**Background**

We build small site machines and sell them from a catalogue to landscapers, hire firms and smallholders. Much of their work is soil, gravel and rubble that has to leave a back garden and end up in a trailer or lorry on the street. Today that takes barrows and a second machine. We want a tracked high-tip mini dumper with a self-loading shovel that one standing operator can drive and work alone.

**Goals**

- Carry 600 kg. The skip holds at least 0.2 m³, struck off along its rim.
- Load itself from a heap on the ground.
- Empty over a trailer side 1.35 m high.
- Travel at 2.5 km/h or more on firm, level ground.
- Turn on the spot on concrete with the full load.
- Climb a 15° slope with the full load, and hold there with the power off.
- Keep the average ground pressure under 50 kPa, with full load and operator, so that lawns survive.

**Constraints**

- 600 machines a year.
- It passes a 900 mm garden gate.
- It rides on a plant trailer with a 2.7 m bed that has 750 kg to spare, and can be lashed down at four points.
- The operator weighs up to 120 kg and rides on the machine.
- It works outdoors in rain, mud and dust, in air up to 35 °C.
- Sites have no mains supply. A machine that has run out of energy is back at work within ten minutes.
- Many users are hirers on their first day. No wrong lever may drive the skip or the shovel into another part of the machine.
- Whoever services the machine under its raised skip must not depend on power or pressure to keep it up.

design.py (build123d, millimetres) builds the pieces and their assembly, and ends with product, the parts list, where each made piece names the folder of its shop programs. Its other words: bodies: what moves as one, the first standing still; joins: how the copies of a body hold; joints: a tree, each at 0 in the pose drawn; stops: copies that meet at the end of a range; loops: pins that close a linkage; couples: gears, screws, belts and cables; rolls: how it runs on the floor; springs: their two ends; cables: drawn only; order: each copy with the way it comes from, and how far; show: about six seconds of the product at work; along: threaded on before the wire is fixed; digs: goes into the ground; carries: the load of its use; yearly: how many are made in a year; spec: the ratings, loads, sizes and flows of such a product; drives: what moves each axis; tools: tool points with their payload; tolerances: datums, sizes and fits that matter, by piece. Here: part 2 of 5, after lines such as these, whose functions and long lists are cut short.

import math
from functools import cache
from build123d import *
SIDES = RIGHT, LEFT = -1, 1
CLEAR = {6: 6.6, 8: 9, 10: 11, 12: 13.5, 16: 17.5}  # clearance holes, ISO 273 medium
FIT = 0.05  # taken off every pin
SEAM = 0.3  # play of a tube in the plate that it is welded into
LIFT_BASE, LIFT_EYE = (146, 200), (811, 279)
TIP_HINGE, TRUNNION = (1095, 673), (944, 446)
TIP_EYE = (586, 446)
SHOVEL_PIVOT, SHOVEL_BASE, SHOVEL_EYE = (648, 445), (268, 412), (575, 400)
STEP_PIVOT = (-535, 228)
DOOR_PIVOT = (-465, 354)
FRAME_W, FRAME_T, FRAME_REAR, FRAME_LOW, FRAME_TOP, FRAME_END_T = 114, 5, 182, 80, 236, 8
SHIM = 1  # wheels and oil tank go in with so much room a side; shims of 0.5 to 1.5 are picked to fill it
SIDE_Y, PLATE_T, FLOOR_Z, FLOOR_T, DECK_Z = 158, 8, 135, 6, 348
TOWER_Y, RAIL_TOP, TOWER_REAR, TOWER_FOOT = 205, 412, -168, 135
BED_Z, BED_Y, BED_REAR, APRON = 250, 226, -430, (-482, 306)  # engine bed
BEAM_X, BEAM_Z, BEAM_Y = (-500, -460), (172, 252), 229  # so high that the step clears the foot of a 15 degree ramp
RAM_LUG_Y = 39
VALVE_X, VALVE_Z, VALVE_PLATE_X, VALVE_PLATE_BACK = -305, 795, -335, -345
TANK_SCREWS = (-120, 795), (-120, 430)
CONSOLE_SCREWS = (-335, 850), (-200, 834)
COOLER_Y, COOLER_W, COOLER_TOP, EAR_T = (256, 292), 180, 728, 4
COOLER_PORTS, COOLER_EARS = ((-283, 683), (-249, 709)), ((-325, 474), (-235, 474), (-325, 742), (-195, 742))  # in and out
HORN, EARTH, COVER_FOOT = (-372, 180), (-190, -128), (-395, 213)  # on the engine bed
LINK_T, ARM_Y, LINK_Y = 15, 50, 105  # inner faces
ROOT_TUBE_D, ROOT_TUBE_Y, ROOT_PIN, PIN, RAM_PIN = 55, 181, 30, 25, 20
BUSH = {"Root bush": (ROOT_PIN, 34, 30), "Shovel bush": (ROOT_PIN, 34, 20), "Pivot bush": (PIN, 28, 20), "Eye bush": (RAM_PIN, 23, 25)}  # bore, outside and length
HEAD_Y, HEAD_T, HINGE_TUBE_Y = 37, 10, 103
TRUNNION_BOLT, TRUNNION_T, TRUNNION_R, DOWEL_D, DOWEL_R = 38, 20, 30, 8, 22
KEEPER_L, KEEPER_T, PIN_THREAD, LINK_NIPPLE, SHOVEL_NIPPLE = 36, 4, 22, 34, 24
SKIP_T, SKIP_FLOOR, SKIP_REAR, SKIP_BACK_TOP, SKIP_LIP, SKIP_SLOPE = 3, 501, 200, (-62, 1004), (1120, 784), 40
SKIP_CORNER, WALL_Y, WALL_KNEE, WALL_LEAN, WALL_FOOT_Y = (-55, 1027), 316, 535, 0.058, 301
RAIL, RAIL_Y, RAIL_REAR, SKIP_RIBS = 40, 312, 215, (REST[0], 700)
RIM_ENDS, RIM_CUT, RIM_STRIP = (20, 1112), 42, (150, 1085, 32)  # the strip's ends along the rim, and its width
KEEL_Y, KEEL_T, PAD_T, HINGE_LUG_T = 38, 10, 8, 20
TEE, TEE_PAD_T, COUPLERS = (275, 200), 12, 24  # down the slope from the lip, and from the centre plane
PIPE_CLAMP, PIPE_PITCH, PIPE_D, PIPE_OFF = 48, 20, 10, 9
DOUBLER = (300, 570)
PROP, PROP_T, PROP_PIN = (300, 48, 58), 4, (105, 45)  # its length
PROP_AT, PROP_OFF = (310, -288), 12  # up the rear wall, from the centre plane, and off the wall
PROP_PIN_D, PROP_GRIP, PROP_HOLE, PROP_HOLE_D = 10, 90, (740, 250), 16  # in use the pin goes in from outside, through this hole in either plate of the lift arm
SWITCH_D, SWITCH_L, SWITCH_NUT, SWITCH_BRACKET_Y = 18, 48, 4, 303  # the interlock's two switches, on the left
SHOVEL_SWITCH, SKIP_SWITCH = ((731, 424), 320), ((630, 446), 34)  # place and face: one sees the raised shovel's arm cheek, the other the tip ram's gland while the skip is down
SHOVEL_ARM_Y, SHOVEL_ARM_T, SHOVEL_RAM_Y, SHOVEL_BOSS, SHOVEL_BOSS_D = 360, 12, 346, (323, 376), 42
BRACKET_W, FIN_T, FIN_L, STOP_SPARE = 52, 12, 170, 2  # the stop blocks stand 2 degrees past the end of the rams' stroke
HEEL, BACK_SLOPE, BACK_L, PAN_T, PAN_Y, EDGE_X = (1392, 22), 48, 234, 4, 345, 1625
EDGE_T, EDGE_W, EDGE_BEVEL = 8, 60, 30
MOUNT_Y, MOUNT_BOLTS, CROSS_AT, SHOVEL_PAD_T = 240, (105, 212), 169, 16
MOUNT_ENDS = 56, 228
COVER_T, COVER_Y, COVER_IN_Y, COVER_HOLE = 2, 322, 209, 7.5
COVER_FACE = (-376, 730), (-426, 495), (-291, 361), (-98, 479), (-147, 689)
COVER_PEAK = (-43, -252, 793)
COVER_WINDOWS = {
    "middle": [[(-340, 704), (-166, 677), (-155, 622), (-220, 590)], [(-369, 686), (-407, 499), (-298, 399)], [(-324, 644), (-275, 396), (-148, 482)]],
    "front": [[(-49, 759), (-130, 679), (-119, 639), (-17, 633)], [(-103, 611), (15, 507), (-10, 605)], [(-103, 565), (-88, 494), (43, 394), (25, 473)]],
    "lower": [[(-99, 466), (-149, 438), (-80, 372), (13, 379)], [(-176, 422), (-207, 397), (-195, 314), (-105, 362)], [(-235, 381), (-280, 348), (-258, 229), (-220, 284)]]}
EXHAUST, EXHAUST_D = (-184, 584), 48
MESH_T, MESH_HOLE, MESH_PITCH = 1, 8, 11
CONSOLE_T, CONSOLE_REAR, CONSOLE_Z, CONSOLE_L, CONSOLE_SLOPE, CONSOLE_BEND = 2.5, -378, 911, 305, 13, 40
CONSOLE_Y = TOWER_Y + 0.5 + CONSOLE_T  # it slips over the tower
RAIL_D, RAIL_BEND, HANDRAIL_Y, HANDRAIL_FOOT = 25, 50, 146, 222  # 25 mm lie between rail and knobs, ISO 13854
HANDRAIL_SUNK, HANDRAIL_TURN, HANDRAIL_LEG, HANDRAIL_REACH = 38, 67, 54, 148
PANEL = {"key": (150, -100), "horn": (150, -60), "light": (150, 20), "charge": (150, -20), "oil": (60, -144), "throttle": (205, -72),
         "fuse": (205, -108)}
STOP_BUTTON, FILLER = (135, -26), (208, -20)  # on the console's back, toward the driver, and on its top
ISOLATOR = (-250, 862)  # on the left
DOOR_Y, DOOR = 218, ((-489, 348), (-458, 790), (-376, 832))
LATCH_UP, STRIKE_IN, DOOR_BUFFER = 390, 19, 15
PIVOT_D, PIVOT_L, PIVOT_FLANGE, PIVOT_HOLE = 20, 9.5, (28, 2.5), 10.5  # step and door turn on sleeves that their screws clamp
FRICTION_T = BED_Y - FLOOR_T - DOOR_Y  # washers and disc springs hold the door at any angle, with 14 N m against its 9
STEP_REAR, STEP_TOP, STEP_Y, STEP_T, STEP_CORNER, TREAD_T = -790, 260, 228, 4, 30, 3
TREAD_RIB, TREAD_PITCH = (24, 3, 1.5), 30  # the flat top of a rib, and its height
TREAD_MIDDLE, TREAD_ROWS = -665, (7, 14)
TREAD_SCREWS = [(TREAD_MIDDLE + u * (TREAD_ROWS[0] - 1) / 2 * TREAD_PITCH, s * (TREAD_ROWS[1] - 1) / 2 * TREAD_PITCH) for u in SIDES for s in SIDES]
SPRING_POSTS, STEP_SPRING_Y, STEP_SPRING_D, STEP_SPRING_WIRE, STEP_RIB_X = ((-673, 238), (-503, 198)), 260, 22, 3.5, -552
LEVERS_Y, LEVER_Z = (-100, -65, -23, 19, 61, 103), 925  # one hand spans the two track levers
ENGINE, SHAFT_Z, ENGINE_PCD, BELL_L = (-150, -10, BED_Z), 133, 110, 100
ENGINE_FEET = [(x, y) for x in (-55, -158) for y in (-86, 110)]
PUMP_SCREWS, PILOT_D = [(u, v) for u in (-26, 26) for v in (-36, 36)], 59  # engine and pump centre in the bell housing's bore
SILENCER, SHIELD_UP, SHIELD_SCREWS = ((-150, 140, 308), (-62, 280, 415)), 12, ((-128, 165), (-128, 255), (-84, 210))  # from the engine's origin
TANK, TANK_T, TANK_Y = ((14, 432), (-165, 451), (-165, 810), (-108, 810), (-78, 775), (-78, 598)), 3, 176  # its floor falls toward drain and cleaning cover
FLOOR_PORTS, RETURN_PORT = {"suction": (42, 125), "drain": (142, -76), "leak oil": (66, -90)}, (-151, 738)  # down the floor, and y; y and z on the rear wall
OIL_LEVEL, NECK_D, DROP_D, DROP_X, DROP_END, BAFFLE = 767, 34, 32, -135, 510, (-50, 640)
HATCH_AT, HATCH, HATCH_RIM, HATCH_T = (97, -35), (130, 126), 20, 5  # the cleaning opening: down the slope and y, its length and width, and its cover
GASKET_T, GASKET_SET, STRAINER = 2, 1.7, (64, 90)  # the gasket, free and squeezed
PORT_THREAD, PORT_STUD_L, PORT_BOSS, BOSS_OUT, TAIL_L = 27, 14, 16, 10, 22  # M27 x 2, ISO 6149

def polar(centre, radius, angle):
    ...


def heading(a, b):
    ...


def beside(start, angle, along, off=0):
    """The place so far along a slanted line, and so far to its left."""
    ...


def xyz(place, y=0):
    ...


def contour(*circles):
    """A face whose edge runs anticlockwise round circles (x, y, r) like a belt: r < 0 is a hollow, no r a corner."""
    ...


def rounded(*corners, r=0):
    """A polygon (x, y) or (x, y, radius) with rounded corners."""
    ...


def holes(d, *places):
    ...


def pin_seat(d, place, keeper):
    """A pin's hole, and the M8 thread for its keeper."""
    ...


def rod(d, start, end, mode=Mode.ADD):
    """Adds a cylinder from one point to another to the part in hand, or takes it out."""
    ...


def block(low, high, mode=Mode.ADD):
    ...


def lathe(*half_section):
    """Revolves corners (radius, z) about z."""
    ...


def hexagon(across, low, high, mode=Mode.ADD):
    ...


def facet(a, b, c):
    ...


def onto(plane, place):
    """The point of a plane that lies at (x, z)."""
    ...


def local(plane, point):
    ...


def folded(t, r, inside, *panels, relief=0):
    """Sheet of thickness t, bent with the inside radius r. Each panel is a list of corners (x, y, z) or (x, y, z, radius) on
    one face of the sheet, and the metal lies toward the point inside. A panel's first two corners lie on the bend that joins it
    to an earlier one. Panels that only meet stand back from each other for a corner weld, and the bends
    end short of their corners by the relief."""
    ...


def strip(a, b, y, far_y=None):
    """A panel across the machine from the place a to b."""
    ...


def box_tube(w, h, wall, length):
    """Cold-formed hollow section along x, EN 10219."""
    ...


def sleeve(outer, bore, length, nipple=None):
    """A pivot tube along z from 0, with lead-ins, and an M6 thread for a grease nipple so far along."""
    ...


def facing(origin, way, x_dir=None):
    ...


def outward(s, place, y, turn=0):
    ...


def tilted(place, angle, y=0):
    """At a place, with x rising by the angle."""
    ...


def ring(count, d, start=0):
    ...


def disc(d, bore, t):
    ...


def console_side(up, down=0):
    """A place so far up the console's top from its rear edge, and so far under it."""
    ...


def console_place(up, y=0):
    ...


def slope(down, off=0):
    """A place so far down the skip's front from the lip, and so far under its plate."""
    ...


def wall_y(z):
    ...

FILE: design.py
SLOPE_L = (SKIP_LIP[1] - SKIP_FLOOR) / math.sin(math.radians(SKIP_SLOPE))
HALF_BEND = math.tan(math.radians(SKIP_SLOPE / 2))
FLOOR_RAIL_L, SLOPE_RAIL_L = slope(SLOPE_L)[0] - RAIL_REAR + RAIL / 2 * HALF_BEND, SLOPE_L + RAIL / 2 * HALF_BEND
BACK_ANGLE = heading((SKIP_REAR, SKIP_FLOOR), SKIP_BACK_TOP)
RIM_ANGLE = heading(SKIP_CORNER, slope(0, -SKIP_T))


def back_inside(z):
    """The inside of the skip's rear wall at a height."""
    start = beside((SKIP_REAR, SKIP_FLOOR), BACK_ANGLE, 0, -SKIP_T)
    return start[0] + (z - start[1]) / math.tan(math.radians(BACK_ANGLE)), z


def make_skip_tub():
    rear, y, knee = (SKIP_REAR, SKIP_FLOOR), WALL_FOOT_Y + 3, polar((SKIP_REAR, SKIP_FLOOR), 40, BACK_ANGLE)
    back = [(rear, y), (knee, WALL_Y + 1), (SKIP_BACK_TOP, wall_y(SKIP_BACK_TOP[1]) + 1)]
    with BuildPart() as tub:
        add(folded(SKIP_T, SKIP_T, (500, 0, 700), strip(rear, slope(SLOPE_L), y), strip(slope(SLOPE_L), SKIP_LIP, y, y + 15),
                   [xyz(rear, -y), *(xyz(p, w) for p, w in back), *(xyz(p, -w) for p, w in back[:0:-1])]))
    return tub.part


def make_right_skip_side():
    floor, high = SKIP_FLOOR + SKIP_T, WALL_KNEE - SKIP_FLOOR
    wall = lambda p: xyz(p, -wall_y(p[1]))
    lip, foot = slope(0, -SKIP_T), xyz(slope(SLOPE_L - SKIP_T * HALF_BEND, -SKIP_T), -WALL_FOOT_Y)
    rear, knee = wall(back_inside(WALL_KNEE)), wall(slope(SLOPE_L - high * HALF_BEND, -high))
    top = wall(polar(lip, (SKIP_T - high) / math.sin(math.radians(SKIP_SLOPE - RIM_ANGLE)), RIM_ANGLE))
    bilge = facet(rear, knee, foot)
    with BuildPart() as side:
        add(folded(SKIP_T, SKIP_T, (500, 0, 700), [rear, knee, top, (*wall(SKIP_CORNER), 14), wall(back_inside(SKIP_BACK_TOP[1] + 3))],
                   [rear, knee, foot, onto(bilge, (back_inside(floor)[0] + 4, floor)), onto(bilge, back_inside(floor + 4))], [knee, top, onto(facet(knee, top, foot), lip), foot], relief=SKIP_T))
    return side.part


def make_left_skip_side():
    with BuildPart() as side:
        mirror(make_right_skip_side(), Plane.XZ)
    return side.part


def rim_place(s):
    """The rim tube lies against the inside of the wall and stands a little over its edge."""
    start = beside(SKIP_CORNER, RIM_ANGLE, 14, -17)
    way = xyz(polar((0, 0), 1, RIM_ANGLE)) + (0, s * WALL_LEAN * math.sin(math.radians(RIM_ANGLE)), 0)
    out = Vector(0, s, -WALL_LEAN).normalized()
    return facing(xyz(start, s * wall_y(start[1])) - out * (SKIP_T + 10), way.cross(out) * s, way)


def make_rim_tube():
    with BuildPart() as tube:
        add(box_tube(20, 40, 2, 1200))
        split(bisect_by=Plane(origin=(RIM_ENDS[0], 0, 0), z_dir=xyz(polar((0, 0), 1, RIM_CUT))), keep=Keep.TOP)
        split(bisect_by=Plane(origin=(RIM_ENDS[1], 0, 0), z_dir=xyz(polar((0, 0), 1, -RIM_CUT))), keep=Keep.BOTTOM)
    return tube.part


def make_rim_strip():  # stitch welded to the wall, under the rim tube
    rear, front, wide = RIM_STRIP
    with BuildPart() as band:
        with BuildSketch(Plane.XZ):
            add(rounded((rear, 0), (rear, -wide), (front - wide * math.tan(math.radians(RIM_CUT)), -wide), (front, 0)))
        extrude(amount=SKIP_T / 2, both=True)
    return band.part


def make_spill_guard():
    top, crease, low = back_inside(SKIP_BACK_TOP[1] + 1.4), (62, 966), (84, 925)
    y = lambda p: wall_y(p[1]) - SKIP_T - 20.1
    with BuildPart() as guard:
        add(folded(SKIP_T, SKIP_T, (0, 0, 2000), strip(top, crease, y(top), y(crease)), strip(crease, low, y(crease), y(low) - 45)))
    return guard.part


def make_floor_rail():
    with BuildPart() as rail:
        add(box_tube(RAIL, RAIL, 3, FLOOR_RAIL_L + RAIL))
        split(bisect_by=Plane(origin=(FLOOR_RAIL_L, 0, 0), z_dir=(1, 0, HALF_BEND)), keep=Keep.BOTTOM)
    return rail.part


def make_slope_rail():
    with BuildPart() as rail:
        add(box_tube(RAIL, RAIL, 3, SLOPE_RAIL_L + RAIL))
        split(bisect_by=Plane(origin=(SLOPE_RAIL_L, 0, 0), z_dir=(1, 0, -HALF_BEND)), keep=Keep.BOTTOM)
    return rail.part


def make_skip_rib():
    return box_tube(RAIL, RAIL, 3, RAIL_Y - RAIL - KEEL_Y - KEEL_T)


def make_lip_bar():
    with BuildPart() as bar:
        with BuildSketch(Plane.YZ):
            with Locations((0, (RAIL - SKIP_T) / 2)):
                RectangleRounded(640, RAIL + SKIP_T, 3)
            holes(10.5, *[(s * (RAIL_Y - RAIL / 2), RAIL / 2) for s in SIDES])  # they drain the rails
        extrude(amount=-FRAME_T)
    return bar.part


def make_keel():
    with BuildPart() as keel:
        with BuildSketch(Plane.XZ):
            add(rounded((RAIL_REAR, SKIP_FLOOR), (RAIL_REAR, SKIP_FLOOR - RAIL - 4), (400, SKIP_FLOOR - RAIL - 4, 60), (TIP_EYE[0] - 40, TIP_EYE[1] - 32, 60), (775, TIP_EYE[1] - 32, 100),
                        slope(290, 30), slope(262, 12), slope(262), slope(SLOPE_L)))
            pin_seat(PIN, TIP_EYE, "tip eye")
            holes(SWITCH_D + 0.5, SKIP_SWITCH[0])
        extrude(amount=KEEL_T / 2, both=True)
    return keel.part


def make_hinge_pad():
    with BuildPart() as pad:
        with BuildSketch():
            half = [(26, 16, 6), (70, 16, 6), (70, 155), (170, 155), (262, 130)]
            add(rounded(*half, *[(c[0], -c[1], *c[2:]) for c in half[::-1]], r=10))
            holes(6, (PIPE_CLAMP, 0))
        extrude(amount=PAD_T)
    return pad.part


def make_lip_doubler():  # spreads the hinge's load to the rails
    with BuildPart() as doubler:
        with BuildSketch():
            RectangleRounded(*DOUBLER, 20, align=(Align.MIN, Align.CENTER))
            holes(16, *[(down, s * y) for down in (90, 200) for s in SIDES for y in (KEEL_Y, HINGE_TUBE_Y + 10)])  # plug welds
        extrude(amount=-FLOOR_T)
    return doubler.part


def make_switch_bracket():
    (x, z), top = SHOVEL_SWITCH[0], SKIP_FLOOR - RAIL
    with BuildPart() as bracket:
        with BuildSketch(Plane.XZ):
            add(contour((x, z, 18), (x + 20, top), (x - 20, top)))
            holes(SWITCH_D + 0.5, (x, z))
        extrude(amount=FRAME_T / 2, both=True)
    return bracket.part


def make_prop_hook():  # the stowed prop's lower end slides into it
    slot = PROP_OFF + PROP_T + 0.5
    with BuildPart() as hook:
        with BuildSketch(Plane.XZ):
            add(rounded((-12, 0), (34, 0), (34, PROP_OFF - 3), (28, PROP_OFF), (0, PROP_OFF), (0, slot), (18, slot), (22, slot + 3), (22, slot + 12, 3), (-12, slot + 12, 8)))
        extrude(amount=KEEL_T / 2, both=True)
    return hook.part


def make_prop_post():  # the stowed prop is pinned to it; it stands along x
    up = PROP_OFF + PROP_PIN[1]
    with BuildPart() as post:
        add(box_tube(RAIL, RAIL, 3, up + 15))
        rod(PROP_PIN_D + 0.1, (up, -RAIL, 0), (up, RAIL, 0), Mode.SUBTRACT)
    return post.part


def make_service_prop():
    """Stowed on the skip, without tools. With the arm raised it is laid over the lift ram's rod, up against the eye, and pinned
    under the rod through the arm's plate. The gland then comes down on it, and it holds the arm at 35 degrees."""
    x, y, high = PROP[0] / 2, PROP[1] / 2, PROP[2]
    with BuildPart() as prop:
        add(folded(PROP_T, PROP_T, (0, 0, high), strip((-x, 0), (x, 0), y), *([(-x, s * y, 0), (x, s * y, 0), (x, s * y, high, 5), (-x, s * y, high, 5)] for s in SIDES)))
        rod(PROP_PIN_D + 0.3, xyz(PROP_PIN, -y), xyz(PROP_PIN, y), Mode.SUBTRACT)
    return prop.part


def make_hinge_lug():
    with BuildPart() as lug:
        with BuildSketch(Plane.XZ):
            add(contour(slope(82, PAD_T), slope(215, PAD_T), slope(215, PAD_T + 8), (*TIP_HINGE, 30)))
            pin_seat(PIN, TIP_HINGE, "hinge")
        extrude(amount=HINGE_LUG_T / 2, both=True)
    return lug.part


def make_tee_pad():
    with BuildPart() as pad:
        with BuildSketch():
            RectangleRounded(50, 60, 6)
            holes(8, (0, 0))
        extrude(amount=TEE_PAD_T)
    return pad.part


def make_pivot_lug():
    top = SKIP_FLOOR - 1 - SHOVEL_PIVOT[1]
    with BuildPart() as lug:
        with BuildSketch(Plane.XZ):
            add(contour((0, 0, 30), (31, top), (-31, top)))
            pin_seat(ROOT_PIN, (0, 0), "shovel pivot")
        extrude(amount=5, both=True)
    return lug.part


def make_base_lug():
    top = SKIP_FLOOR - SHOVEL_BASE[1]
    with BuildPart() as lug:
        with BuildSketch(Plane.XZ):
            add(rounded((-BRACKET_W / 2, top), (-BRACKET_W / 2, -22), (BRACKET_W / 2, -22, 20), (BRACKET_W / 2, top)))
            holes(RAM_PIN, (0, 0))
        extrude(amount=10, both=True)
    return lug.part


def make_ram_bracket():
    top, x, y, reach = SKIP_FLOOR + PLATE_T - SHOVEL_BASE[1], BRACKET_W / 2, SHOVEL_ARM_Y + SHOVEL_ARM_T, RAIL_Y + 1
    with BuildPart() as bracket:
        add(folded(PLATE_T, 15, (0, 0, 0), [(-x, y, top), (x, y, top), (x, y, -22, 6), (-x, y, -22, 6)], [(-x, y, top), (x, y, top), (x, reach, top), (-x, reach, top)]))
        with BuildSketch(Plane.XZ):
            Circle(RAM_PIN / 2)
            with Locations((0, KEEPER_L)):
                Circle(4)
        extrude(amount=-y, mode=Mode.SUBTRACT)
    return bracket.part


def make_bracket_web():  # closes the ram's bracket at the rear
    y, low, top = SHOVEL_ARM_Y + SHOVEL_ARM_T - 3, SHOVEL_BASE[1] - 22, SKIP_FLOOR + PLATE_T - 3
    with BuildPart() as web:
        with BuildSketch(Plane.YZ):
            add(rounded((RAIL_Y, low), (y, low, 4), (y, top, 20), (RAIL_Y, top)))
        extrude(amount=FIN_T / 2, both=True)
    return web.part


def make_anchor_fin():  # leads the ram's thrust along the rail
    x, top = BRACKET_W / 2 + FIN_T, SKIP_FLOOR - RAIL - SHOVEL_BASE[1]
    with BuildPart() as fin:
        with BuildSketch(Plane.XZ):
            add(rounded((-x, top), (-x, -22, 6), (BRACKET_W / 2, -22, 20), (BRACKET_W / 2 + 6, 13, 10), (FIN_L, top - 6), (FIN_L, top)))
            holes(RAM_PIN, (0, 0))
        extrude(amount=FIN_T / 2, both=True)
    return fin.part


def make_bracket_gusset():
    low, top = SKIP_FLOOR + PLATE_T, 570
    with BuildPart() as gusset:
        with BuildSketch(Plane.YZ):
            add(rounded((wall_y(low), low), (348, low), (348, low + 5), (wall_y(top) + 5, top), (wall_y(top), top)))
        extrude(amount=FLOOR_T / 2, both=True)
    return gusset.part


def make_shovel_stop():
    with BuildPart() as stop:
        Box(36, SHOVEL_ARM_Y + SHOVEL_ARM_T - 2 - RAIL_Y, 20, align=(Align.MIN, Align.CENTER, Align.CENTER))
    return stop.part


# Shovel

def back(up, off=0):
    """A place so far up the shovel's back from its heel, and so far behind it."""
    return beside(HEEL, 180 - BACK_SLOPE, up, off)


ARM_TOP = 54  # the arm's upper edge above its pivot


def make_shovel_arm():
    top = SHOVEL_PIVOT[1] + ARM_TOP
    with BuildPart() as arm:
        with BuildSketch(Plane.XZ):
            add(contour((*SHOVEL_EYE, 24), (630, 405, 42), (705, 378, -30), (875, 300, -110), (*back(144, 73), 6), (*back(144, 11), 6), (885, top - 140, 140), (675, top - 60, 60)))
            holes(SHOVEL_BOSS_D + SEAM, SHOVEL_PIVOT)
            pin_seat(RAM_PIN, SHOVEL_EYE, "shovel eye")
            holes(16, (614, 390))
        extrude(amount=SHOVEL_ARM_T / 2, both=True)
    return arm.part


def make_arm_doubler():
    with BuildPart() as doubler:
        with BuildSketch(Plane.XZ):
            add(rounded(back(143, 74), back(143, 12), back(221, 12), back(331, 54), back(221, 74), r=7))
        extrude(amount=FLOOR_T / 2, both=True)
    return doubler.part


def make_arm_cheek():
    with BuildPart() as cheek:
        with BuildSketch(Plane.XZ):
            add(contour((*SHOVEL_EYE, 22), (*SHOVEL_PIVOT, 30)))
            holes(SHOVEL_BOSS_D + SEAM, SHOVEL_PIVOT)
            holes(RAM_PIN, SHOVEL_EYE)
        extrude(amount=PLATE_T / 2, both=True)
    return cheek.part


def make_shovel_boss():
    return sleeve(SHOVEL_BOSS_D, ROOT_PIN + 4, SHOVEL_BOSS[1] - SHOVEL_BOSS[0], SHOVEL_NIPPLE)


def make_shovel_tube():
    return box_tube(50, 50, 4, 2 * SHOVEL_ARM_Y)


def mount(t, hole):
    with BuildPart() as plate:
        with BuildSketch():
            with Locations((sum(MOUNT_ENDS) / 2, 0)):
                RectangleRounded(MOUNT_ENDS[1] - MOUNT_ENDS[0], 76, 6)
            holes(hole, *[(up, 0) for up in MOUNT_BOLTS])
        extrude(amount=t)
    return plate.part


def make_shovel_mount():
    return mount(PLATE_T, CLEAR[12])


def make_shovel_pad():
    return mount(SHOVEL_PAD_T, 12)


def make_mount_gusset():
    off = SHOVEL_PAD_T + PLATE_T
    with BuildPart() as gusset:
        with BuildSketch(Plane.XZ):
            add(rounded(back(62, off), back(CROSS_AT - 25, off), back(CROSS_AT - 25, off + 46), back(CROSS_AT - 35, off + 46), back(62, off + 6)))
        extrude(amount=FLOOR_T / 2, both=True)
    return gusset.part


def make_shovel_pan():
    top_y = PAN_Y - 60
    with BuildPart() as pan:
        add(folded(PAN_T, PAN_T, (1500, 0, 200), strip(HEEL, (EDGE_X - 18, HEEL[1]), PAN_Y), strip(HEEL, back(BACK_L), PAN_Y, top_y), strip(back(BACK_L), back(BACK_L, 26), top_y)))
        for s in SIDES:  # they drain the lower threads
            rod(CLEAR[12], xyz(back(MOUNT_BOLTS[0]), s * MOUNT_Y), xyz(back(MOUNT_BOLTS[0], -PAN_T), s * MOUNT_Y), Mode.SUBTRACT)
    return pan.part


def make_right_shovel_cheek():
    floor, y = HEEL[1] + PAN_T, 4 - PAN_Y
    low, high = xyz(back(12, -PAN_T), y), xyz((1408, 240), y)
    rear = facet(low, high, xyz((1262, 294), y + 66))
    with BuildPart() as cheek:
        add(folded(PAN_T, PAN_T, (1500, 0, 100), [high, low, (HEEL[0] + 8, y, floor), (EDGE_X - 22, y, floor), (EDGE_X - 22, y, floor + 24, 30), (1572, y, 112, 120), (1570, y, 182, 24)],
                   [low, high, (*onto(rear, (1262, 294)), 20), onto(rear, back(212, -PAN_T))]))
    return cheek.part


def make_left_shovel_cheek():
    with BuildPart() as cheek:
        mirror(make_right_shovel_cheek(), Plane.XZ)
    return cheek.part


def make_cutting_edge():
    with BuildPart() as edge:
        with BuildSketch(Plane.XZ):
            add(rounded((-EDGE_W, 0), (0, 0), (0, 1), ((1 - EDGE_T) / math.tan(math.radians(EDGE_BEVEL)), EDGE_T), (-EDGE_W, EDGE_T)))
        extrude(amount=PAN_Y + 5, both=True)
    return edge.part


# Covers

def cover_facets():
    """The right cover's facets, each as its plane and its corners."""
    c, f, g, e, d = (xyz(place, -COVER_Y) for place in COVER_FACE)
    b = Vector(COVER_PEAK)
    middle, upper, front = facet(c, f, g), facet(c, d, b), facet(d, e, b)
    a, h = onto(upper, (-375, 831)), onto(front, (65, 363))
    lower = facet(e, g, h)
    i = onto(lower, (-273, 173))
    heel = facet(g, f, i)
    j = onto(heel, (-484, 328))
    rear = facet(f, c, j)
    inner = lambda p, y=COVER_IN_Y: Vector(p.X, -y, p.Z)
    arch = [(*onto(lower, place), r) for *place, r in ((-215, 282, 150), (-110, 353, 200))]
    clear, step = b + (a - b) * 0.3, b + (h - b) * 0.44  # the flanges stand back from the tank's bolt and the arm's pin
    return {"middle": (middle, [c, f, g, e, d]), "upper": (upper, [c, d, b, a]), "front": (front, [d, e, h, b]), "lower": (lower, [e, g, i, *arch, h]),
            "heel": (heel, [g, f, j, onto(heel, (-385, 224)), onto(heel, (-345, 186)), i]), "rear": (rear, [f, c, onto(rear, (-386, 800)), j]),
            "top": (facet(a, b, inner(a)), [a, clear, inner(clear), inner(a)]),
            "edge": (facet(b, h, inner(h)), [b, h, inner(h), inner(step), inner(step, COVER_IN_Y + 12), inner(b, COVER_IN_Y + 12)])}


def cover_screws():
    """Where the right cover's flanges are screwed down, with z out of the cover."""
    planes = []
    for name, parts in (("top", (0.2, 0.85)), ("edge", (0.52, 0.88))):
        a, b = (Vector(p.X, -COVER_IN_Y - 15, p.Z) for p in cover_facets()[name][1][:2])
        planes += [Plane(origin=a + (b - a) * k, x_dir=(0, 1, 0), z_dir=(b - a).cross(Vector(0, 1, 0))) for k in parts]
    return planes


def windows(name, plane):
    """A facet's openings, on a plane that is parallel to it."""
    face = cover_facets()[name][0]
    with BuildSketch() as openings:
        add([rounded(*(local(plane, onto(face, place)) for place in corners), r=8) for corners in COVER_WINDOWS[name]])
        if name == "middle":
            holes(EXHAUST_D + 26, local(plane, onto(face, EXHAUST)))
    return openings.sketch


def make_right_cover():
    facets = cover_facets()
    with BuildPart() as cover:
        add(folded(COVER_T, COVER_T, (-250, 0, 550), *(corners for _, corners in facets.values()), relief=COVER_T))
        for name in COVER_WINDOWS:
            extrude(facets[name][0] * windows(name, facets[name][0]), 2 * COVER_T, both=True, mode=Mode.SUBTRACT)
        rod(EXHAUST_D, xyz(EXHAUST, -COVER_Y), xyz(EXHAUST, COVER_T - COVER_Y), Mode.SUBTRACT)
        for plane in cover_screws():
            rod(COVER_HOLE, plane.origin, plane.offset(-COVER_T).origin, Mode.SUBTRACT)
    return cover.part


def make_left_cover():
    with BuildPart() as cover:
        mirror(make_right_cover(), Plane.XZ)
    return cover.part


def mesh_plane(name):
    face = cover_facets()[name][0]
    return face.offset(math.copysign(COVER_T + MESH_T / 2, face.z_dir.Y))


def mesh(name, *outline):
    """Perforated sheet behind a facet's openings, plain where it is spot welded."""
    face, plane = cover_facets()[name][0], mesh_plane(name)
    blank, openings = rounded(*(local(plane, onto(face, place)) for place in outline), r=4), windows(name, plane)
    box, rise = blank.bounding_box(), MESH_PITCH * math.sqrt(3) / 2
    grid = [(box.min.X + MESH_PITCH * (i + j % 2 / 2), box.min.Y + rise * j) for j in range(int(box.size.Y / rise) + 1) for i in range(int(box.size.X / MESH_PITCH) + 1)]
    grid = [p for p in grid if any(w.is_inside(p) for w in openings.faces()) and blank.outer_wire().distance_to(p) > MESH_HOLE * 0.7]
    bores = [(p, MESH_HOLE) for p in grid] + [(local(plane, onto(face, EXHAUST)), EXHAUST_D + 2)] * (name == "middle")
    with BuildPart() as sheet:
        extrude(Face(blank.outer_wire(), [Wire.make_circle(d / 2, Plane(origin=p)) for p, d in bores]), MESH_T / 2, both=True)
    return sheet.part


def make_middle_mesh():
    return mesh("middle", (-371, 723), (-420, 497), (-290, 369), (-105, 481), (-152, 684))


def make_front_mesh():
    return mesh("front", (-140, 686), (-93, 484), (55, 377), (-45, 782))


def make_lower_mesh():
    return mesh("lower", (-99, 473), (-285, 358), (-267, 205), (-212, 280), (-110, 355), (40, 368))


def make_cover_tab():
    with BuildPart() as tab:
        with BuildSketch():
            reach = COVER_IN_Y + 15 - TOWER_Y
            add(rounded((reach, -18), (reach, 18), (-12, 18, 5), (-12, -18, 5)))
            holes(6, (0, 0))
        extrude(amount=FLOOR_T / 2, both=True)
    return tab.part


def make_cover_foot():  # welded into the cover's heel, and screwed to the engine bed
    heel = cover_facets()["heel"][0]
    inner = heel.offset(math.copysign(COVER_T, heel.z_dir.Y))
    with BuildPart() as foot:
        with BuildSketch():
            add(rounded(*((s * 12, onto(inner, (COVER_FOOT[0] + s * 12, BED_Z)).Y + COVER_FOOT[1]) for s in SIDES), (12, 12, 5), (-12, 12, 5)))
            holes(6, (0, 0))
        extrude(amount=FLOOR_T / 2, both=True)
    return foot.part


def make_console():
    y = CONSOLE_Y
    side = [console_side(0), console_side(CONSOLE_L), console_side(CONSOLE_L, CONSOLE_BEND + 8), (*console_side(205, CONSOLE_BEND + 8), 15), (*console_side(188, 136), 8), console_side(0, 74)]
    with BuildPart() as console:
        add(folded(CONSOLE_T, CONSOLE_BEND, (-250, 0, 500), strip(*side[:2], y), *([(x, s * y, z, *r) for x, z, *r in side] for s in SIDES)))
        with BuildSketch(console_place(0)):
            with Locations(((VALVE_X - CONSOLE_REAR) / math.cos(math.radians(CONSOLE_SLOPE)), (LEVERS_Y[0] + LEVERS_Y[-1]) / 2)):
                RectangleRounded(48, LEVERS_Y[-1] - LEVERS_Y[0] + 36, 5)
            with Locations(*PANEL.values()):  # 22 mm panel holes, IEC 60947-5-1
                Circle(22.5 / 2)
            with Locations(*[(HANDRAIL_FOOT, s * HANDRAIL_Y) for s in SIDES]):
                Circle((RAIL_D + SEAM) / 2)
            with Locations(FILLER):
                Circle(44 / 2)
        extrude(amount=-CONSOLE_T, mode=Mode.SUBTRACT)
        for place in CONSOLE_SCREWS:
            rod(COVER_HOLE, xyz(place, -y), xyz(place, y), Mode.SUBTRACT)
        with BuildSketch(Plane.XZ):  # an open notch, so that the console lifts off past the isolator
            add(contour((*ISOLATOR, 18), (*polar(ISOLATOR, 60, CONSOLE_SLOPE - 90), 18)))
        extrude(amount=-y, mode=Mode.SUBTRACT)
    return console.part


def make_console_back():
    y, r = CONSOLE_Y, CONSOLE_BEND + CONSOLE_T
    with BuildPart() as plate:
        with BuildSketch(Plane.YZ):
            add(rounded((-y, -74), (y, -74), (y, 0, r), (-y, 0, r)))
            holes(22.5, STOP_BUTTON)
        extrude(amount=-CONSOLE_T)
    return plate.part

def make_handrail():
    """Its right leg starts at the origin, and rises along z."""
    knee = (0, HANDRAIL_LEG + RAIL_BEND * math.tan(math.radians(HANDRAIL_TURN / 2)))
    rear = polar(knee, knee[1] - HANDRAIL_LEG + HANDRAIL_REACH + RAIL_BEND, 90 + HANDRAIL_TURN)
    with BuildPart() as rail:
        with BuildLine() as path:
            FilletPolyline(*(xyz(p, 0) for p in ((0, 0), knee, rear)), *(xyz(p, 2 * HANDRAIL_Y) for p in (rear, knee, (0, 0))), radius=RAIL_BEND)
        with BuildSketch():
            Circle(RAIL_D / 2)
            holes(RAIL_D - 4, (0, 0))
        sweep(path=path.wire())
    return rail.part


def make_handrail_gusset():  # spreads a leg's bending under the console
    with BuildPart() as gusset:
        with BuildSketch(Plane.XZ):
            add(rounded((-65, 0), (65, 0), (65, -6), (14, -34, 6), (-14, -34, 6), (-65, -6)))
        extrude(amount=STEP_T / 2, both=True)
    return gusset.part


def door_place(up, y=0):
    """A place on the service door, so far up from its lower edge; z points out of it."""
    return tilted(polar(DOOR[0], up, heading(*DOOR[:2])), heading(*DOOR[:2]), y)


def make_service_door():
    low, top, lip = DOOR
    shoulder = polar(top, -6, heading(low, top))
    with BuildPart() as door:
        add(folded(COVER_T, COVER_T, (0, 0, 500), strip(low, top, DOOR_Y), strip(top, lip, DOOR_Y - 4),
                   *([xyz(low, s * DOOR_Y), xyz(shoulder, s * DOOR_Y), (-392, s * DOOR_Y, 815, 5),
                      (DOOR_PIVOT[0] + 20, s * DOOR_Y, DOOR_PIVOT[1] - 21, 19), (DOOR_PIVOT[0] - 14, s * DOOR_Y, DOOR_PIVOT[1] - 21, 6)] for s in SIDES)))
        with BuildSketch(door_place(0)):
            for s in SIDES:
                for k in range(3):  # air slots, three nested Ys
                    y, low, knee = 38 + 42 * k, 118 - 40 * k, 318 - 66 * k
                    tip = knee + (195 - y) * 0.5
                    add(rounded((low, s * 10), (low, s * y, 18 + 24 * k), (knee, s * y, 30), (tip, s * 195), (tip - 26, s * 195), (knee - 14, s * (y + 24), 10),
                                (low - 22, s * (y + 24), 40 + 24 * k), (low - 22, s * 10), r=8))
            with Locations((LATCH_UP, 0)):
                Circle(22.5 / 2)
        extrude(amount=-COVER_T, mode=Mode.SUBTRACT)
        with BuildSketch(tilted(top, heading(top, lip))):  # hand holes
            with Locations(*[(42, s * 110) for s in SIDES]):
                SlotOverall(110, 32, rotation=90)
        extrude(amount=-COVER_T, mode=Mode.SUBTRACT)
        rod(PIVOT_HOLE, xyz(DOOR_PIVOT, -DOOR_Y), xyz(DOOR_PIVOT, DOOR_Y), Mode.SUBTRACT)
    return door.part


def make_door_strike():
    angle = heading(*DOOR[:2])
    knee, tip = beside(DOOR[0], angle, LATCH_UP + 42, -STRIKE_IN), beside(DOOR[0], angle, LATCH_UP + 22, -STRIKE_IN)
    with BuildPart() as strike:
        add(folded(SKIP_T, SKIP_T, (0, 0, 2000), strip((VALVE_PLATE_BACK, VALVE_Z - 4), knee, 20), strip(knee, tip, 20)))
    return strike.part


def make_door_buffer():  # squeezed 1 mm between door and strike
    with BuildPart() as buffer:
        lathe((0, 0), (7, 0), (6, DOOR_BUFFER, 3), (0, DOOR_BUFFER))
    return buffer.part


def make_pivot_sleeve():
    r, (flange, t) = (PIVOT_D - FIT) / 2, PIVOT_FLANGE
    with BuildPart() as part:
        lathe((PIVOT_HOLE / 2, 0), (r - 0.5, 0), (r, 0.5), (r, PIVOT_L), (flange / 2, PIVOT_L), (flange / 2, PIVOT_L + t), (PIVOT_HOLE / 2, PIVOT_L + t))
    return part.part


def make_disc_spring():  # drawn as squeezed
    high = PIVOT_L - FRICTION_T - FLOOR_T
    with BuildPart() as spring:
        lathe((20, 0), (20, 1), (10.2, high), (10.2, high - 1))
    return spring.part


def make_step():
    x, z = STEP_PIVOT
    corner, rear_y = STEP_REAR + STEP_CORNER, STEP_Y - STEP_CORNER
    side = [(corner, STEP_TOP), (x, STEP_TOP), (x + 4, STEP_TOP - 9), (x + 30, z + 12, 20), (BEAM_X[0], z - 28), (BEAM_X[0], z - 46, 4), (x - 25, z - 34, 20), (x - 65, z - 4, 30), (corner, z - 2)]
    edge = [(x, -STEP_Y), (corner, -STEP_Y), (STEP_REAR, -rear_y), (STEP_REAR, rear_y), (corner, STEP_Y), (x, STEP_Y)]
    with BuildPart() as step:
        add(folded(STEP_T, STEP_T, (-650, 0, 0), [(*p, STEP_TOP) for p in edge], *([(*a, STEP_TOP), (*b, STEP_TOP), (*b, z - 2), (*a, z - 2)] for a, b in zip(edge[1:4], edge[2:5])),
                   *([(u, s * STEP_Y, v, *r) for u, v, *r in side] for s in SIDES), relief=STEP_T / 2))
        rod(PIVOT_HOLE, xyz(STEP_PIVOT, -STEP_Y), xyz(STEP_PIVOT, STEP_Y), Mode.SUBTRACT)
        rod(CLEAR[8], xyz(SPRING_POSTS[0], -STEP_Y), xyz(SPRING_POSTS[0], 0), Mode.SUBTRACT)
        for u, y in TREAD_SCREWS:
            rod(CLEAR[6], (u, y, STEP_TOP - STEP_T), (u, y, STEP_TOP), Mode.SUBTRACT)
    return step.part


def make_step_rib():
    y = STEP_Y - STEP_T
    half = [(y - 5, 0), (y, -5), (y, -25)]
    with BuildPart() as rib:
        with BuildSketch(Plane.YZ):
            add(rounded(*half, *[(-u, z) for u, z in half[::-1]]))
        extrude(amount=FRAME_T / 2, both=True)
    return rib.part


def tread_outline():
    rear, y, corner = STEP_REAR + 8, STEP_Y - 8, STEP_CORNER - 4
    return [(STEP_PIVOT[0], -y), (STEP_PIVOT[0], y), (rear + corner, y), (rear, y - corner), (rear, corner - y), (rear + corner, -y)]


def tread_ribs():
    """The place and the angle of each rib of the chequer; the screws take the four corners."""
    rows, columns = TREAD_ROWS
    grid = [((TREAD_MIDDLE + (i - (rows - 1) / 2) * TREAD_PITCH, (j - (columns - 1) / 2) * TREAD_PITCH), 45 if (i + j) % 2 else -45) for i in range(rows) for j in range(columns)]
    return [(place, angle) for place, angle in grid if all(math.dist(place, screw) > 1 for screw in TREAD_SCREWS)]


def make_tread():
    long, wide, high = TREAD_RIB
    with BuildPart() as rib:
        with BuildSketch():
            RectangleRounded(long + 2 * high, wide + 2 * high, 1 + high)
        extrude(amount=high, taper=45)
    with BuildPart() as tread:
        extrude(rounded(*tread_outline()), TREAD_T, dir=(0, 0, 1))
        add([Pos(*place, TREAD_T) * Rot(0, 0, angle) * rib.part for place, angle in tread_ribs()])
        add([Pos(*place) * Rot(0, 0, angle) * rib.part for place, angle in tread_ribs()], mode=Mode.SUBTRACT)
        for x, y in TREAD_SCREWS:
            rod(CLEAR[6], (x, y, 0), (x, y, TREAD_T), Mode.SUBTRACT)
    return tread.part


def make_step_spring():
    return tube_ring(STEP_SPRING_D - 2 * STEP_SPRING_WIRE, STEP_SPRING_D, math.dist(*SPRING_POSTS) - 10)


def spring_post(reach, thread):
    """From its shoulder at z = 0, with a groove for the spring's hook so far out, and a head beyond it."""
    with BuildPart() as post:
        lathe((0, -thread), (4, -thread), (4, 0), (5, 0), (5, reach - 2), (3, reach - 2), (3, reach + 2), (5, reach + 2), (5, reach + 12), (9, reach + 12), (9, reach + 16), (0, reach + 16))
        hexagon(5, reach + 10, reach + 16, Mode.SUBTRACT)
    return post.part


# Oil tank

TANK_FALL, TANK_SLOPE = heading(TANK[1], TANK[0]), heading(TANK[5], TANK[0])
TANK_PORTS = {"return": ((TANK[1][0], *RETURN_PORT), (-1, 0, 0))} | {
    name: (tuple(xyz(polar(TANK[1], down, TANK_FALL), y)), tuple(xyz(polar((0, 0), 1, TANK_FALL - 90)))) for name, (down, y) in FLOOR_PORTS.items()}
HATCH_STUDS = [(u * (HATCH[0] + HATCH_RIM) / 2, v * (HATCH[1] + HATCH_RIM) / 2) for u in (-1, 0, 1) for v in (-1, 0, 1) if u or v]
ON_HATCH = tilted(polar(TANK[5], HATCH_AT[0], TANK_SLOPE), TANK_SLOPE, HATCH_AT[1])
NECK_L = (console_side(FILLER[0])[1] - TANK[2][1]) / math.cos(math.radians(CONSOLE_SLOPE)) - PORT_BOSS / 2
NECK = console_place(*FILLER) * Pos(0, 0, -PORT_BOSS / 2 - NECK_L)  # it rises from the tank's top, square through the console
ELBOW_L, DROP_L = DROP_X - TANK[1][0] - PORT_BOSS + BOSS_OUT, RETURN_PORT[1] - DROP_END


def mitred(d, wall, length, start=0, end=0):
    """A tube along z, with its ends sawn at these angles."""
    with BuildPart() as tube:
        lathe((d / 2 - wall, -d), (d / 2, -d), (d / 2, length + d), (d / 2 - wall, length + d))
        split(bisect_by=Plane(origin=(0, 0, 0), z_dir=xyz(polar((0, 0), 1, 90 + start))), keep=Keep.TOP)
        split(bisect_by=Plane(origin=(0, 0, length), z_dir=xyz(polar((0, 0), 1, 90 + end))), keep=Keep.BOTTOM)
    return tube.part


def make_filler_neck():
    return mitred(NECK_D, 3, NECK_L, start=-CONSOLE_SLOPE)


def make_return_elbow():
    return mitred(DROP_D, 2, ELBOW_L, end=-45)


def make_drop_pipe():
    return mitred(DROP_D, 2, DROP_L, start=-45, end=-45)


def make_tank_baffle():  # between return and suction; the gap at its front lets the tank drain
    rear, floor = TANK[1][0] + TANK_T, lambda down: beside(TANK[1], TANK_FALL, down, TANK_T)
    with BuildPart() as baffle:
        with BuildSketch(Plane.XZ):
            add(rounded((rear, TANK[1][1] + 18), floor(18), floor(152), (TANK[5][0] - 10, TANK[5][1] - 4), (TANK[5][0] - 10, BAFFLE[1], 5), (rear, BAFFLE[1])))
        extrude(amount=TANK_T / 2, both=True)
    return baffle.part


def make_tank_shell():
    with BuildPart() as shell:
        add(folded(TANK_T, TANK_T, (-120, 0, 600), strip(TANK[1], (TANK[2][0], TANK[2][1] - TANK_T), TANK_Y), strip(TANK[1], TANK[0], TANK_Y)))
        for at, way in TANK_PORTS.values():
            rod(40 + SEAM, at, Vector(at) - Vector(way) * TANK_T, Mode.SUBTRACT)
    return shell.part


def make_tank_front():
    foot = polar(TANK[0], -TANK_T / math.tan(math.radians(TANK_FALL - TANK_SLOPE) / 2), TANK_SLOPE)  # it stands on the floor
    with BuildPart() as front:
        add(folded(TANK_T, TANK_T, (-120, 0, 700), *(strip(a, b, TANK_Y) for a, b in ((TANK[4], TANK[5]), (TANK[5], foot), (TANK[4], TANK[3]), (TANK[3], TANK[2])))))
        rod(PORT_THREAD, NECK.position, NECK.position - (0, 0, TANK_T), Mode.SUBTRACT)
        with BuildSketch(ON_HATCH):
            RectangleRounded(*HATCH, 12)
        extrude(amount=-TANK_T, mode=Mode.SUBTRACT)
    return front.part


def hatch_plate(t, hole, opening=False):
    with BuildPart() as plate:
        with BuildSketch():
            RectangleRounded(*(size + 2 * HATCH_RIM for size in HATCH), 10)
            holes(hole, *HATCH_STUDS)
            if opening:
                RectangleRounded(*HATCH, 12, mode=Mode.SUBTRACT)
        extrude(amount=t)
    return plate.part


def make_cleaning_cover():  # it is reached with the skip raised and propped, and opens both sides of the baffle
    return hatch_plate(HATCH_T, CLEAR[6])


def make_cover_gasket():
    return hatch_plate(GASKET_T, 8, opening=True)


def make_tank_end():
    (x0, z0), (x1, z1), (_, top), (x3, _), (x4, z4), knee = TANK
    with BuildPart() as end:
        with BuildSketch(Plane.XZ):
            add(contour((x1 - 2, z1 - 2), (*TANK_SCREWS[1], 16), (x0 + 4, z0 - 3), (knee[0] + 2, knee[1] + 1), (x4 + 2, z4 + 1), (x3 + 1, top + 2), (x1 - 2, top + 2)))
        extrude(amount=FRAME_T / 2, both=True)
    return end.part


def make_tank_spacer():
    return disc(26, 8, TOWER_Y - PLATE_T - SHIM - TANK_Y - FRAME_T)


def make_tank_boss():
    return sleeve(40, PORT_THREAD, PORT_BOSS)


def tank_fitting(long, *outside, bore=0):
    """A fitting with a bonded seal, and a stud so long below z = 0."""
    r = PORT_THREAD / 2
    with BuildPart() as fitting:
        lathe((0, -long), (r, -long), (r, 0), (18, 0), *outside)
        if bore:
            rod(bore, (0, 0, -long), (0, 0, TAIL_L), Mode.SUBTRACT)
    return fitting.part


def make_filler_breather():
    level = NECK_L + PORT_BOSS + TANK[2][1] - OIL_LEVEL
    with BuildPart() as cap:
        add(tank_fitting(PORT_STUD_L, (18, 5), (24, 7), (24, 24, 5), (0, 24)))
        rod(4, (0, 0, -level - 35), (0, 0, -PORT_STUD_L))  # dipstick, with its marks for full and low
        for mark in (level, level + 25):
            rod(6, (0, 0, -mark - 1), (0, 0, -mark))
    return cap.part


def make_drain_plug():
    with BuildPart() as plug:
        add(tank_fitting(PORT_STUD_L, (18, 5), (0, 5)))
        hexagon(24, 5, 14)
    return plug.part


def make_leak_oil_tail():
    return tank_fitting(PORT_STUD_L, (18, 10), (5, 10), (5, TAIL_L), (0, TAIL_L), bore=6)


def make_return_tail():
    return tank_fitting(PORT_STUD_L, (18, 10), (10, 10), (10, TAIL_L), (0, TAIL_L), bore=13)


def make_suction_tail():  # its stud goes on through the boss, for the strainer
    return tank_fitting(PORT_BOSS + PORT_STUD_L, (18, 10), (14, 10), (14, TAIL_L), (0, TAIL_L), bore=19)


def make_suction_strainer():
    r, long = STRAINER[0] / 2, STRAINER[1]
    with BuildPart() as strainer:
        lathe((PORT_THREAD / 2, 0), (18, 0), (18, 8), (r, 8), (r, long, 2), (9.5, long), (9.5, PORT_BOSS), (PORT_THREAD / 2, PORT_BOSS))
    return strainer.part


# Bought units

def ram_barrel(bore, tube, rod_d, rear, front, room):
    """Adds a closed barrel along x to the part in hand, with so much room for piston and stroke."""
    rod(tube, (rear, 0, 0), (front, 0, 0))
    rod(tube + 3, (front - 12, 0, 0), (front - 1, 0, 0))
    rod(bore, (rear + 12, 0, 0), (rear + 12 + room, 0, 0), Mode.SUBTRACT)
    rod(rod_d + 0.1, (rear + 12, 0, 0), (front, 0, 0), Mode.SUBTRACT)


def nipple_seats(eye):
    """An eye's M6 threads for a grease nipple, each with z outward."""
    x, d, *_, ways = EYES[eye]
    return [tilted(polar((x, 0), d / 2, way), way - 90) for way in ways]


def ram_eye(eye, neck):
    """Adds a cross tube, joined on by a neck, and bored for its bushes."""
    x, d, width, bush, _ = EYES[eye]
    rod(d, (x, -width / 2, 0), (x, width / 2, 0))
    rod(min(d, width) - 3, (x, 0, 0), (x + neck, 0, 0))
    rod(BUSH[bush][1], (x, -width / 2, 0), (x, width / 2, 0), Mode.SUBTRACT)
    for seat in nipple_seats(eye):
        rod(6, (seat * Pos(0, 0, 1)).position, (x, 0, 0), Mode.SUBTRACT)


def ram_rod(bore, rod_d, start, piston, eye):
    with BuildPart() as part:
        rod(bore - 0.1, (start, 0, 0), (start + piston, 0, 0))
        rod(rod_d, (start, 0, 0), (EYES[eye][0], 0, 0))
        ram_eye(eye, -EYES[eye][1] / 2)
    return part.part


LIFT_L, TIP_L, SHOVEL_L = math.dist(LIFT_BASE, LIFT_EYE), math.dist(TRUNNION, TIP_EYE), math.dist(SHOVEL_BASE, SHOVEL_EYE)
LIFT_STROKE, TIP_STROKE, SHOVEL_STROKE = 392, 386, 154  # made to stroke: the pistons end lift, tip and shovel, and squeeze the rest buffers a little
LIFT_PISTON, PISTON = 45, 26
LIFT_PORTS = (190, 80, -24), (222, 104, -24)  # the corners of the lift's elbows: along the ram, to its left, and under its axis
SHOVEL_PORTS = 52, 225
ELBOW = 14  # from an elbow's corner to its mouth
TIP_PORT, TIP_ELBOW_Y = (68, 62), 62  # the corners of the tip's elbows
EYES = {  # each eye's place along its ram, outside, width, bush, and the ways of its nipple threads; the one that points up is plugged on a shovel ram
    "Lift ram barrel": (0, 60, 2 * RAM_LUG_Y - 1, "Root bush", (90,)), "Lift ram rod": (LIFT_L, 56, 2 * ARM_Y - 1, "Root bush", (0,)), "Tip ram rod": (TIP_L, 46, 2 * KEEL_Y - 1, "Pivot bush", (0,)),
    "Shovel ram barrel": (0, 38, 26, "Eye bush", (-90, 90)), "Shovel ram rod": (SHOVEL_L, 38, 26, "Eye bush", (0,))}


def elbow(d, start, corner, mouth):
    """Adds an elbow fitting to the unit in hand."""
    rod(d, start, corner)
    with Locations(corner):
        Sphere(d / 2 + 1)
    rod(d, corner, mouth)


def make_lift_barrel():
    with BuildPart() as barrel:
        block((165, -30, -60), (245, 36, -12))  # load-holding valve
        for x, y, z in LIFT_PORTS:  # stand pipes, with elbows that point back under the arm's plate
            elbow(18, (x, 0, z), (x, y, z), (x - ELBOW, y, z))
        rod(12, (50, 0, -43), (LIFT_L - 110, 0, -43))  # its pipes to both ends
        for x in (50, LIFT_L - 110):
            block((x - 10, -10, -50), (x + 10, 10, -30))
        ram_barrel(63, 75, 35, 34, LIFT_L - 45, LIFT_PISTON + LIFT_STROKE)
        ram_eye("Lift ram barrel", 40)
    return barrel.part


def make_lift_rod():
    return ram_rod(63, 35, 46.7, LIFT_PISTON, "Lift ram rod")


def make_tip_barrel():
    with BuildPart() as barrel:
        block((-22, 0.5 - HEAD_Y, -34), (22, HEAD_Y - 0.5, 34))
        rod(PIN - FIT, (0, -HEAD_Y - HEAD_T - TRUNNION_T, 0), (0, HEAD_Y + HEAD_T + TRUNNION_T, 0))
        block((38, -22, 24), (106, 22, 74))  # counterbalance valve
        rod(10, (100, 0, 34), (TIP_L - 62, 0, 34))
        for s in SIDES:  # stand pipes, with elbows that point up
            elbow(18, xyz(TIP_PORT), xyz(TIP_PORT, s * TIP_ELBOW_Y), xyz(TIP_PORT, s * TIP_ELBOW_Y) - (0, 0, ELBOW))
        ram_barrel(50, 60, 30, -133, TIP_L - 28, PISTON + TIP_STROKE)
    return barrel.part


def make_tip_rod():
    return ram_rod(50, 30, -120, PISTON, "Tip ram rod")


def make_shovel_barrel():
    with BuildPart() as barrel:
        for x in SHOVEL_PORTS:
            rod(20, (x, 0, 0), (x, 38, 0))
        ram_barrel(40, 50, 22, 29, SHOVEL_L - 32, PISTON + SHOVEL_STROKE)
        ram_eye("Shovel ram barrel", 33)
    return barrel.part


def make_shovel_rod():
    return ram_rod(40, 22, 43.5, PISTON, "Shovel ram rod")


def make_engine():
    bore = Plane(origin=(-85, 0, SHAFT_Z), x_dir=(1, 0, 0), z_dir=(0, math.cos(math.radians(25)), math.sin(math.radians(25))))
    with BuildPart() as engine:
        block((-150, -100, 15), (-20, 100, 235))
        fillet(engine.edges().filter_by(Axis.X), 25)
        block((-174, -102, 0), (-39, 126, 22))  # feet
        for x, y in ENGINE_FEET:
            rod(10, (x, y, 0), (x, y, 22), Mode.SUBTRACT)
        with Locations(bore.location):
            Cylinder(52, 190, align=(Align.CENTER, Align.CENTER, Align.MIN))
            with Locations(*[(0, 0, 120 + 10 * k) for k in range(7)]):
                Box(124, 124, 3)  # fins
            with Locations((0, 0, 205)):
                Box(118, 110, 34)
            with Locations((0, 0, 237)):
                Box(96, 76, 32)
        rod(34, (-95, 185, 240), (-95, 185, 315))
        block(*SILENCER)
        for x, y in SHIELD_SCREWS:
            rod(14, (x, y, SILENCER[1][2]), (x, y, SILENCER[1][2] + SHIELD_UP))
            rod(6, (x, y, SILENCER[1][2]), (x, y, SILENCER[1][2] + SHIELD_UP), Mode.SUBTRACT)
        elbow, mouth = (xyz(EXHAUST, y) - ENGINE for y in (250, COVER_Y + 2))  # the tail pipe ends outside the cover
        rod(28, elbow - (40, 0, 0), elbow)
        with Locations(elbow):
            Sphere(15)
        rod(28, elbow, mouth)
        rod(24, elbow + (0, 16, 0), mouth, Mode.SUBTRACT)
        for x in (-45, -125):
            for y in (-50, 50):
                rod(22, (x, y, 230), (x, y, 300))  # tank posts
        rod(62, (-148, -88, 246), (-35, -88, 246))  # starter motor
        rod(128, (-22, 0, SHAFT_Z), (0, 0, SHAFT_Z))
        rod(PILOT_D - FIT, (0, 0, SHAFT_Z), (4, 0, SHAFT_Z))
        rod(25.1, (-40, 0, SHAFT_Z), (4, 0, SHAFT_Z), Mode.SUBTRACT)
        for y, z in ring(4, ENGINE_PCD, 45):
            rod(8, (-18, y, SHAFT_Z + z), (0, y, SHAFT_Z + z), Mode.SUBTRACT)
    return engine.part


def make_engine_cowl():
    with BuildPart() as cowl:
        with BuildSketch(Plane.YZ.offset(-150)):
            add(contour((0, SHAFT_Z + 14, 122), (170, SHAFT_Z + 80, 66)))
        extrude(amount=-105)
        rod(176, (-255, 0, SHAFT_Z), (-294, 0, SHAFT_Z))  # recoil starter
        with Locations(facing((-294, 0, SHAFT_Z), (1, 0, 0))):
            with PolarLocations(58, 12):
                Box(38, 10, 12, mode=Mode.SUBTRACT)
        rod(18, (-276, -90, SHAFT_Z + 35), (-276, -35, SHAFT_Z + 90))  # its handle
        rod(44, (-205, 180, 240), (-205, 180, 312))
        block((-252, 122, 308), (-170, 250, 420))  # air cleaner
        fillet(cowl.faces().sort_by(Axis.Z)[-1].edges(), 16)
    return cowl.part


def make_heat_shield():  # stands between the silencer and both tanks, the tower and the hoses
    (rear, inner, low), (front, outer, top) = SILENCER
    rear, front, inner, low, top = rear - 8, front + 18, inner - 14, low - 10, top + SHIELD_UP + 1
    with BuildPart() as shield:
        add(folded(1, 1.5, (rear, outer, low), [(rear, inner, top), (front, inner, top), (front, outer, top), (rear, outer, top, 6)],
                   [(front, inner, top), (front, outer, top), (front, outer, top - 60, 6), (front, outer - 45, top - 60, 6), (front, outer - 45, low, 6), (front, inner, low)],
                   [(rear, inner, top), (front, inner, top), (front, inner, low), (rear, inner, low, 6)], relief=1))
        for x, y in SHIELD_SCREWS:
            rod(CLEAR[6], (x, y, top - 1), (x, y, top), Mode.SUBTRACT)
    return shield.part


def make_fuel_tank():
    with BuildPart() as tank:
        with BuildSketch(Plane.XY.offset(300)):
            with Locations((-145, -8)):
                RectangleRounded(240, 236, 36)
        extrude(amount=110)
        fillet(tank.faces().sort_by(Axis.Z)[-1].edges(), 24)
        rod(60, (-212, -50, 400), (-212, -50, 432))  # its cap lies free behind the service door
    return tank.part


HUB_SCREW_X = 31


def make_crankshaft():
    with BuildPart() as shaft:
        rod(25, (-39.9, 0, 0), (50, 0, 0))
        block((16, -4, 8.5), (46, 4, 13), Mode.SUBTRACT)
    return shaft.part


def make_shaft_key():
    with BuildPart() as key:
        block((16, -4, 8.5), (46, 4, 15.5))
    return key.part


def jaws(start, width, low, high):
    """Adds three sectors of a jaw coupling along x."""
    for k in range(3):
        corners = [polar((0, 0), r, start + 120 * k + s * width / 2) for r, s in ((12, -1), (27, -1), (27, 1), (12, 1))]
        extrude(Plane.YZ.offset(low) * rounded(*corners), high - low, dir=(1, 0, 0))


def make_engine_coupling():
    with BuildPart() as hub:
        rod(55, (16, 0, 0), (50, 0, 0))
        rod(25.03, (16, 0, 0), (50, 0, 0), Mode.SUBTRACT)
        rod(6, (HUB_SCREW_X, 0, 0), (HUB_SCREW_X, 28, 0), Mode.SUBTRACT)
        block((16, -4, 0), (50, 4, 15.8), Mode.SUBTRACT)
        jaws(30, 30, 50, 64)
    return hub.part


def make_coupling_spider():
    with BuildPart() as spider:
        rod(23, (50, 0, 0), (66, 0, 0))
        for start in (0, 60):
            for k in range(3):
                extrude(Plane.YZ.offset(50) * rounded(*(polar((0, 0), r, start + 120 * k + s * 15) for r, s in ((10, -1), (27, -1), (27, 1), (10, 1)))), 16, dir=(1, 0, 0))
    return spider.part


def make_pump_coupling():
    with BuildPart() as hub:
        rod(55, (66, 0, 0), (92, 0, 0))
        block((68, -5, -5), (92, 5, 5), Mode.SUBTRACT)
        jaws(90, 30, 52, 66)
    return hub.part


def make_bell_housing():
    with BuildPart() as bell:
        rod(128, (0, 0, 0), (10, 0, 0))
        rod(68, (0, 0, 0), (BELL_L, 0, 0))
        block((BELL_L - 12, -32, -46), (BELL_L, 32, 46))
        rod(PILOT_D, (0, 0, 0), (BELL_L, 0, 0), Mode.SUBTRACT)
        for y, z in ring(4, ENGINE_PCD, 45):
            rod(CLEAR[8], (0, y, z), (10, y, z), Mode.SUBTRACT)
        for y, z in PUMP_SCREWS:
            rod(6, (BELL_L - 12, y, z), (BELL_L, y, z), Mode.SUBTRACT)
    return bell.part


def pump_port(x, down, way, long):
    """The mouth of an elbow under the pump, with z along its hose."""
    return facing((x, 0, -down), (*polar((0, 0), 1, way), 0)) * Pos(0, 0, long)


PUMP_SECTIONS = 72, 118, 164
PUMP_OUTLETS, PUMP_INLET = [(x, 56, 222 - 5 * k, 20) for k, x in enumerate(PUMP_SECTIONS)], (32, 108, 128, 24)  # along the pump, under it, and each elbow's way and length


def make_gear_pump():  # with its elbows
    with BuildPart() as pump:
        block((0, -35, -45), (14, 35, 45))
        for k, x in enumerate(PUMP_SECTIONS):
            rod(68 - k % 2 * 2, (14 if k == 0 else x - 23, 0, 0), (x + 23, 0, 0))
        for d, port in (*((18, port) for port in PUMP_OUTLETS), (25, PUMP_INLET)):
            elbow(d, (port[0], 0, 0), (port[0], 0, -port[1]), pump_port(*port).position)
        rod(PILOT_D - FIT, (-4, 0, 0), (0, 0, 0))
        rod(14.1, (-4, 0, 0), (30, 0, 0), Mode.SUBTRACT)
        for y, z in PUMP_SCREWS:
            rod(CLEAR[6], (0, y, z), (14, y, z), Mode.SUBTRACT)
    return pump.part


def make_pump_shaft():
    with BuildPart() as shaft:
        rod(14, (-8, 0, 0), (29.9, 0, 0))
        block((-32, -5, -5), (-8, 5, 5))
    return shaft.part


VALVE_Y, VALVE_FACE, VALVE_ROWS, VALVE_OUTLET = (-190, 127), VALVE_X + 48, (820, 857), (-283, -126)
FAST_SPOOL, RISING_SPOOLS, RISE = 2, (4, 5), 45  # the tip and shovel spools' ports have elbows that point up, toward the level link's root
INLET_Y, VALVE_INLETS = -178, ((-232, 811), (-208, 837), (-184, 863))  # the corners of three nested elbows that point down
COILS, COIL_L = ((-284, 40), (-284, 82)), 45  # of the interlock's blocking valves
PORT_MOUTH_X, G_HALF, G_HALF_L = VALVE_PLATE_BACK + 16, 20.955, 14
COOLER_MOUTHS = [outward(RIGHT, place, COOLER_Y[0] - 6) * Rot(180, 0, 0) for place in COOLER_PORTS]  # in and out, with z along their pipes
FILTER_MOUTHS = [Pos(PORT_MOUTH_X, *place) * Rot(0, 90, 0) for place in ((-174, COOLER_PORTS[1][1]), RETURN_PORT)]


def spool_port(k, row):
    """The mouth of a work port, with z along its pipe or hose."""
    rises = k in RISING_SPOOLS
    return tilted((VALVE_FACE, VALVE_ROWS[row]), RISE * rises - 90, LEVERS_Y[k]) * Pos(0, 0, ELBOW * rises)
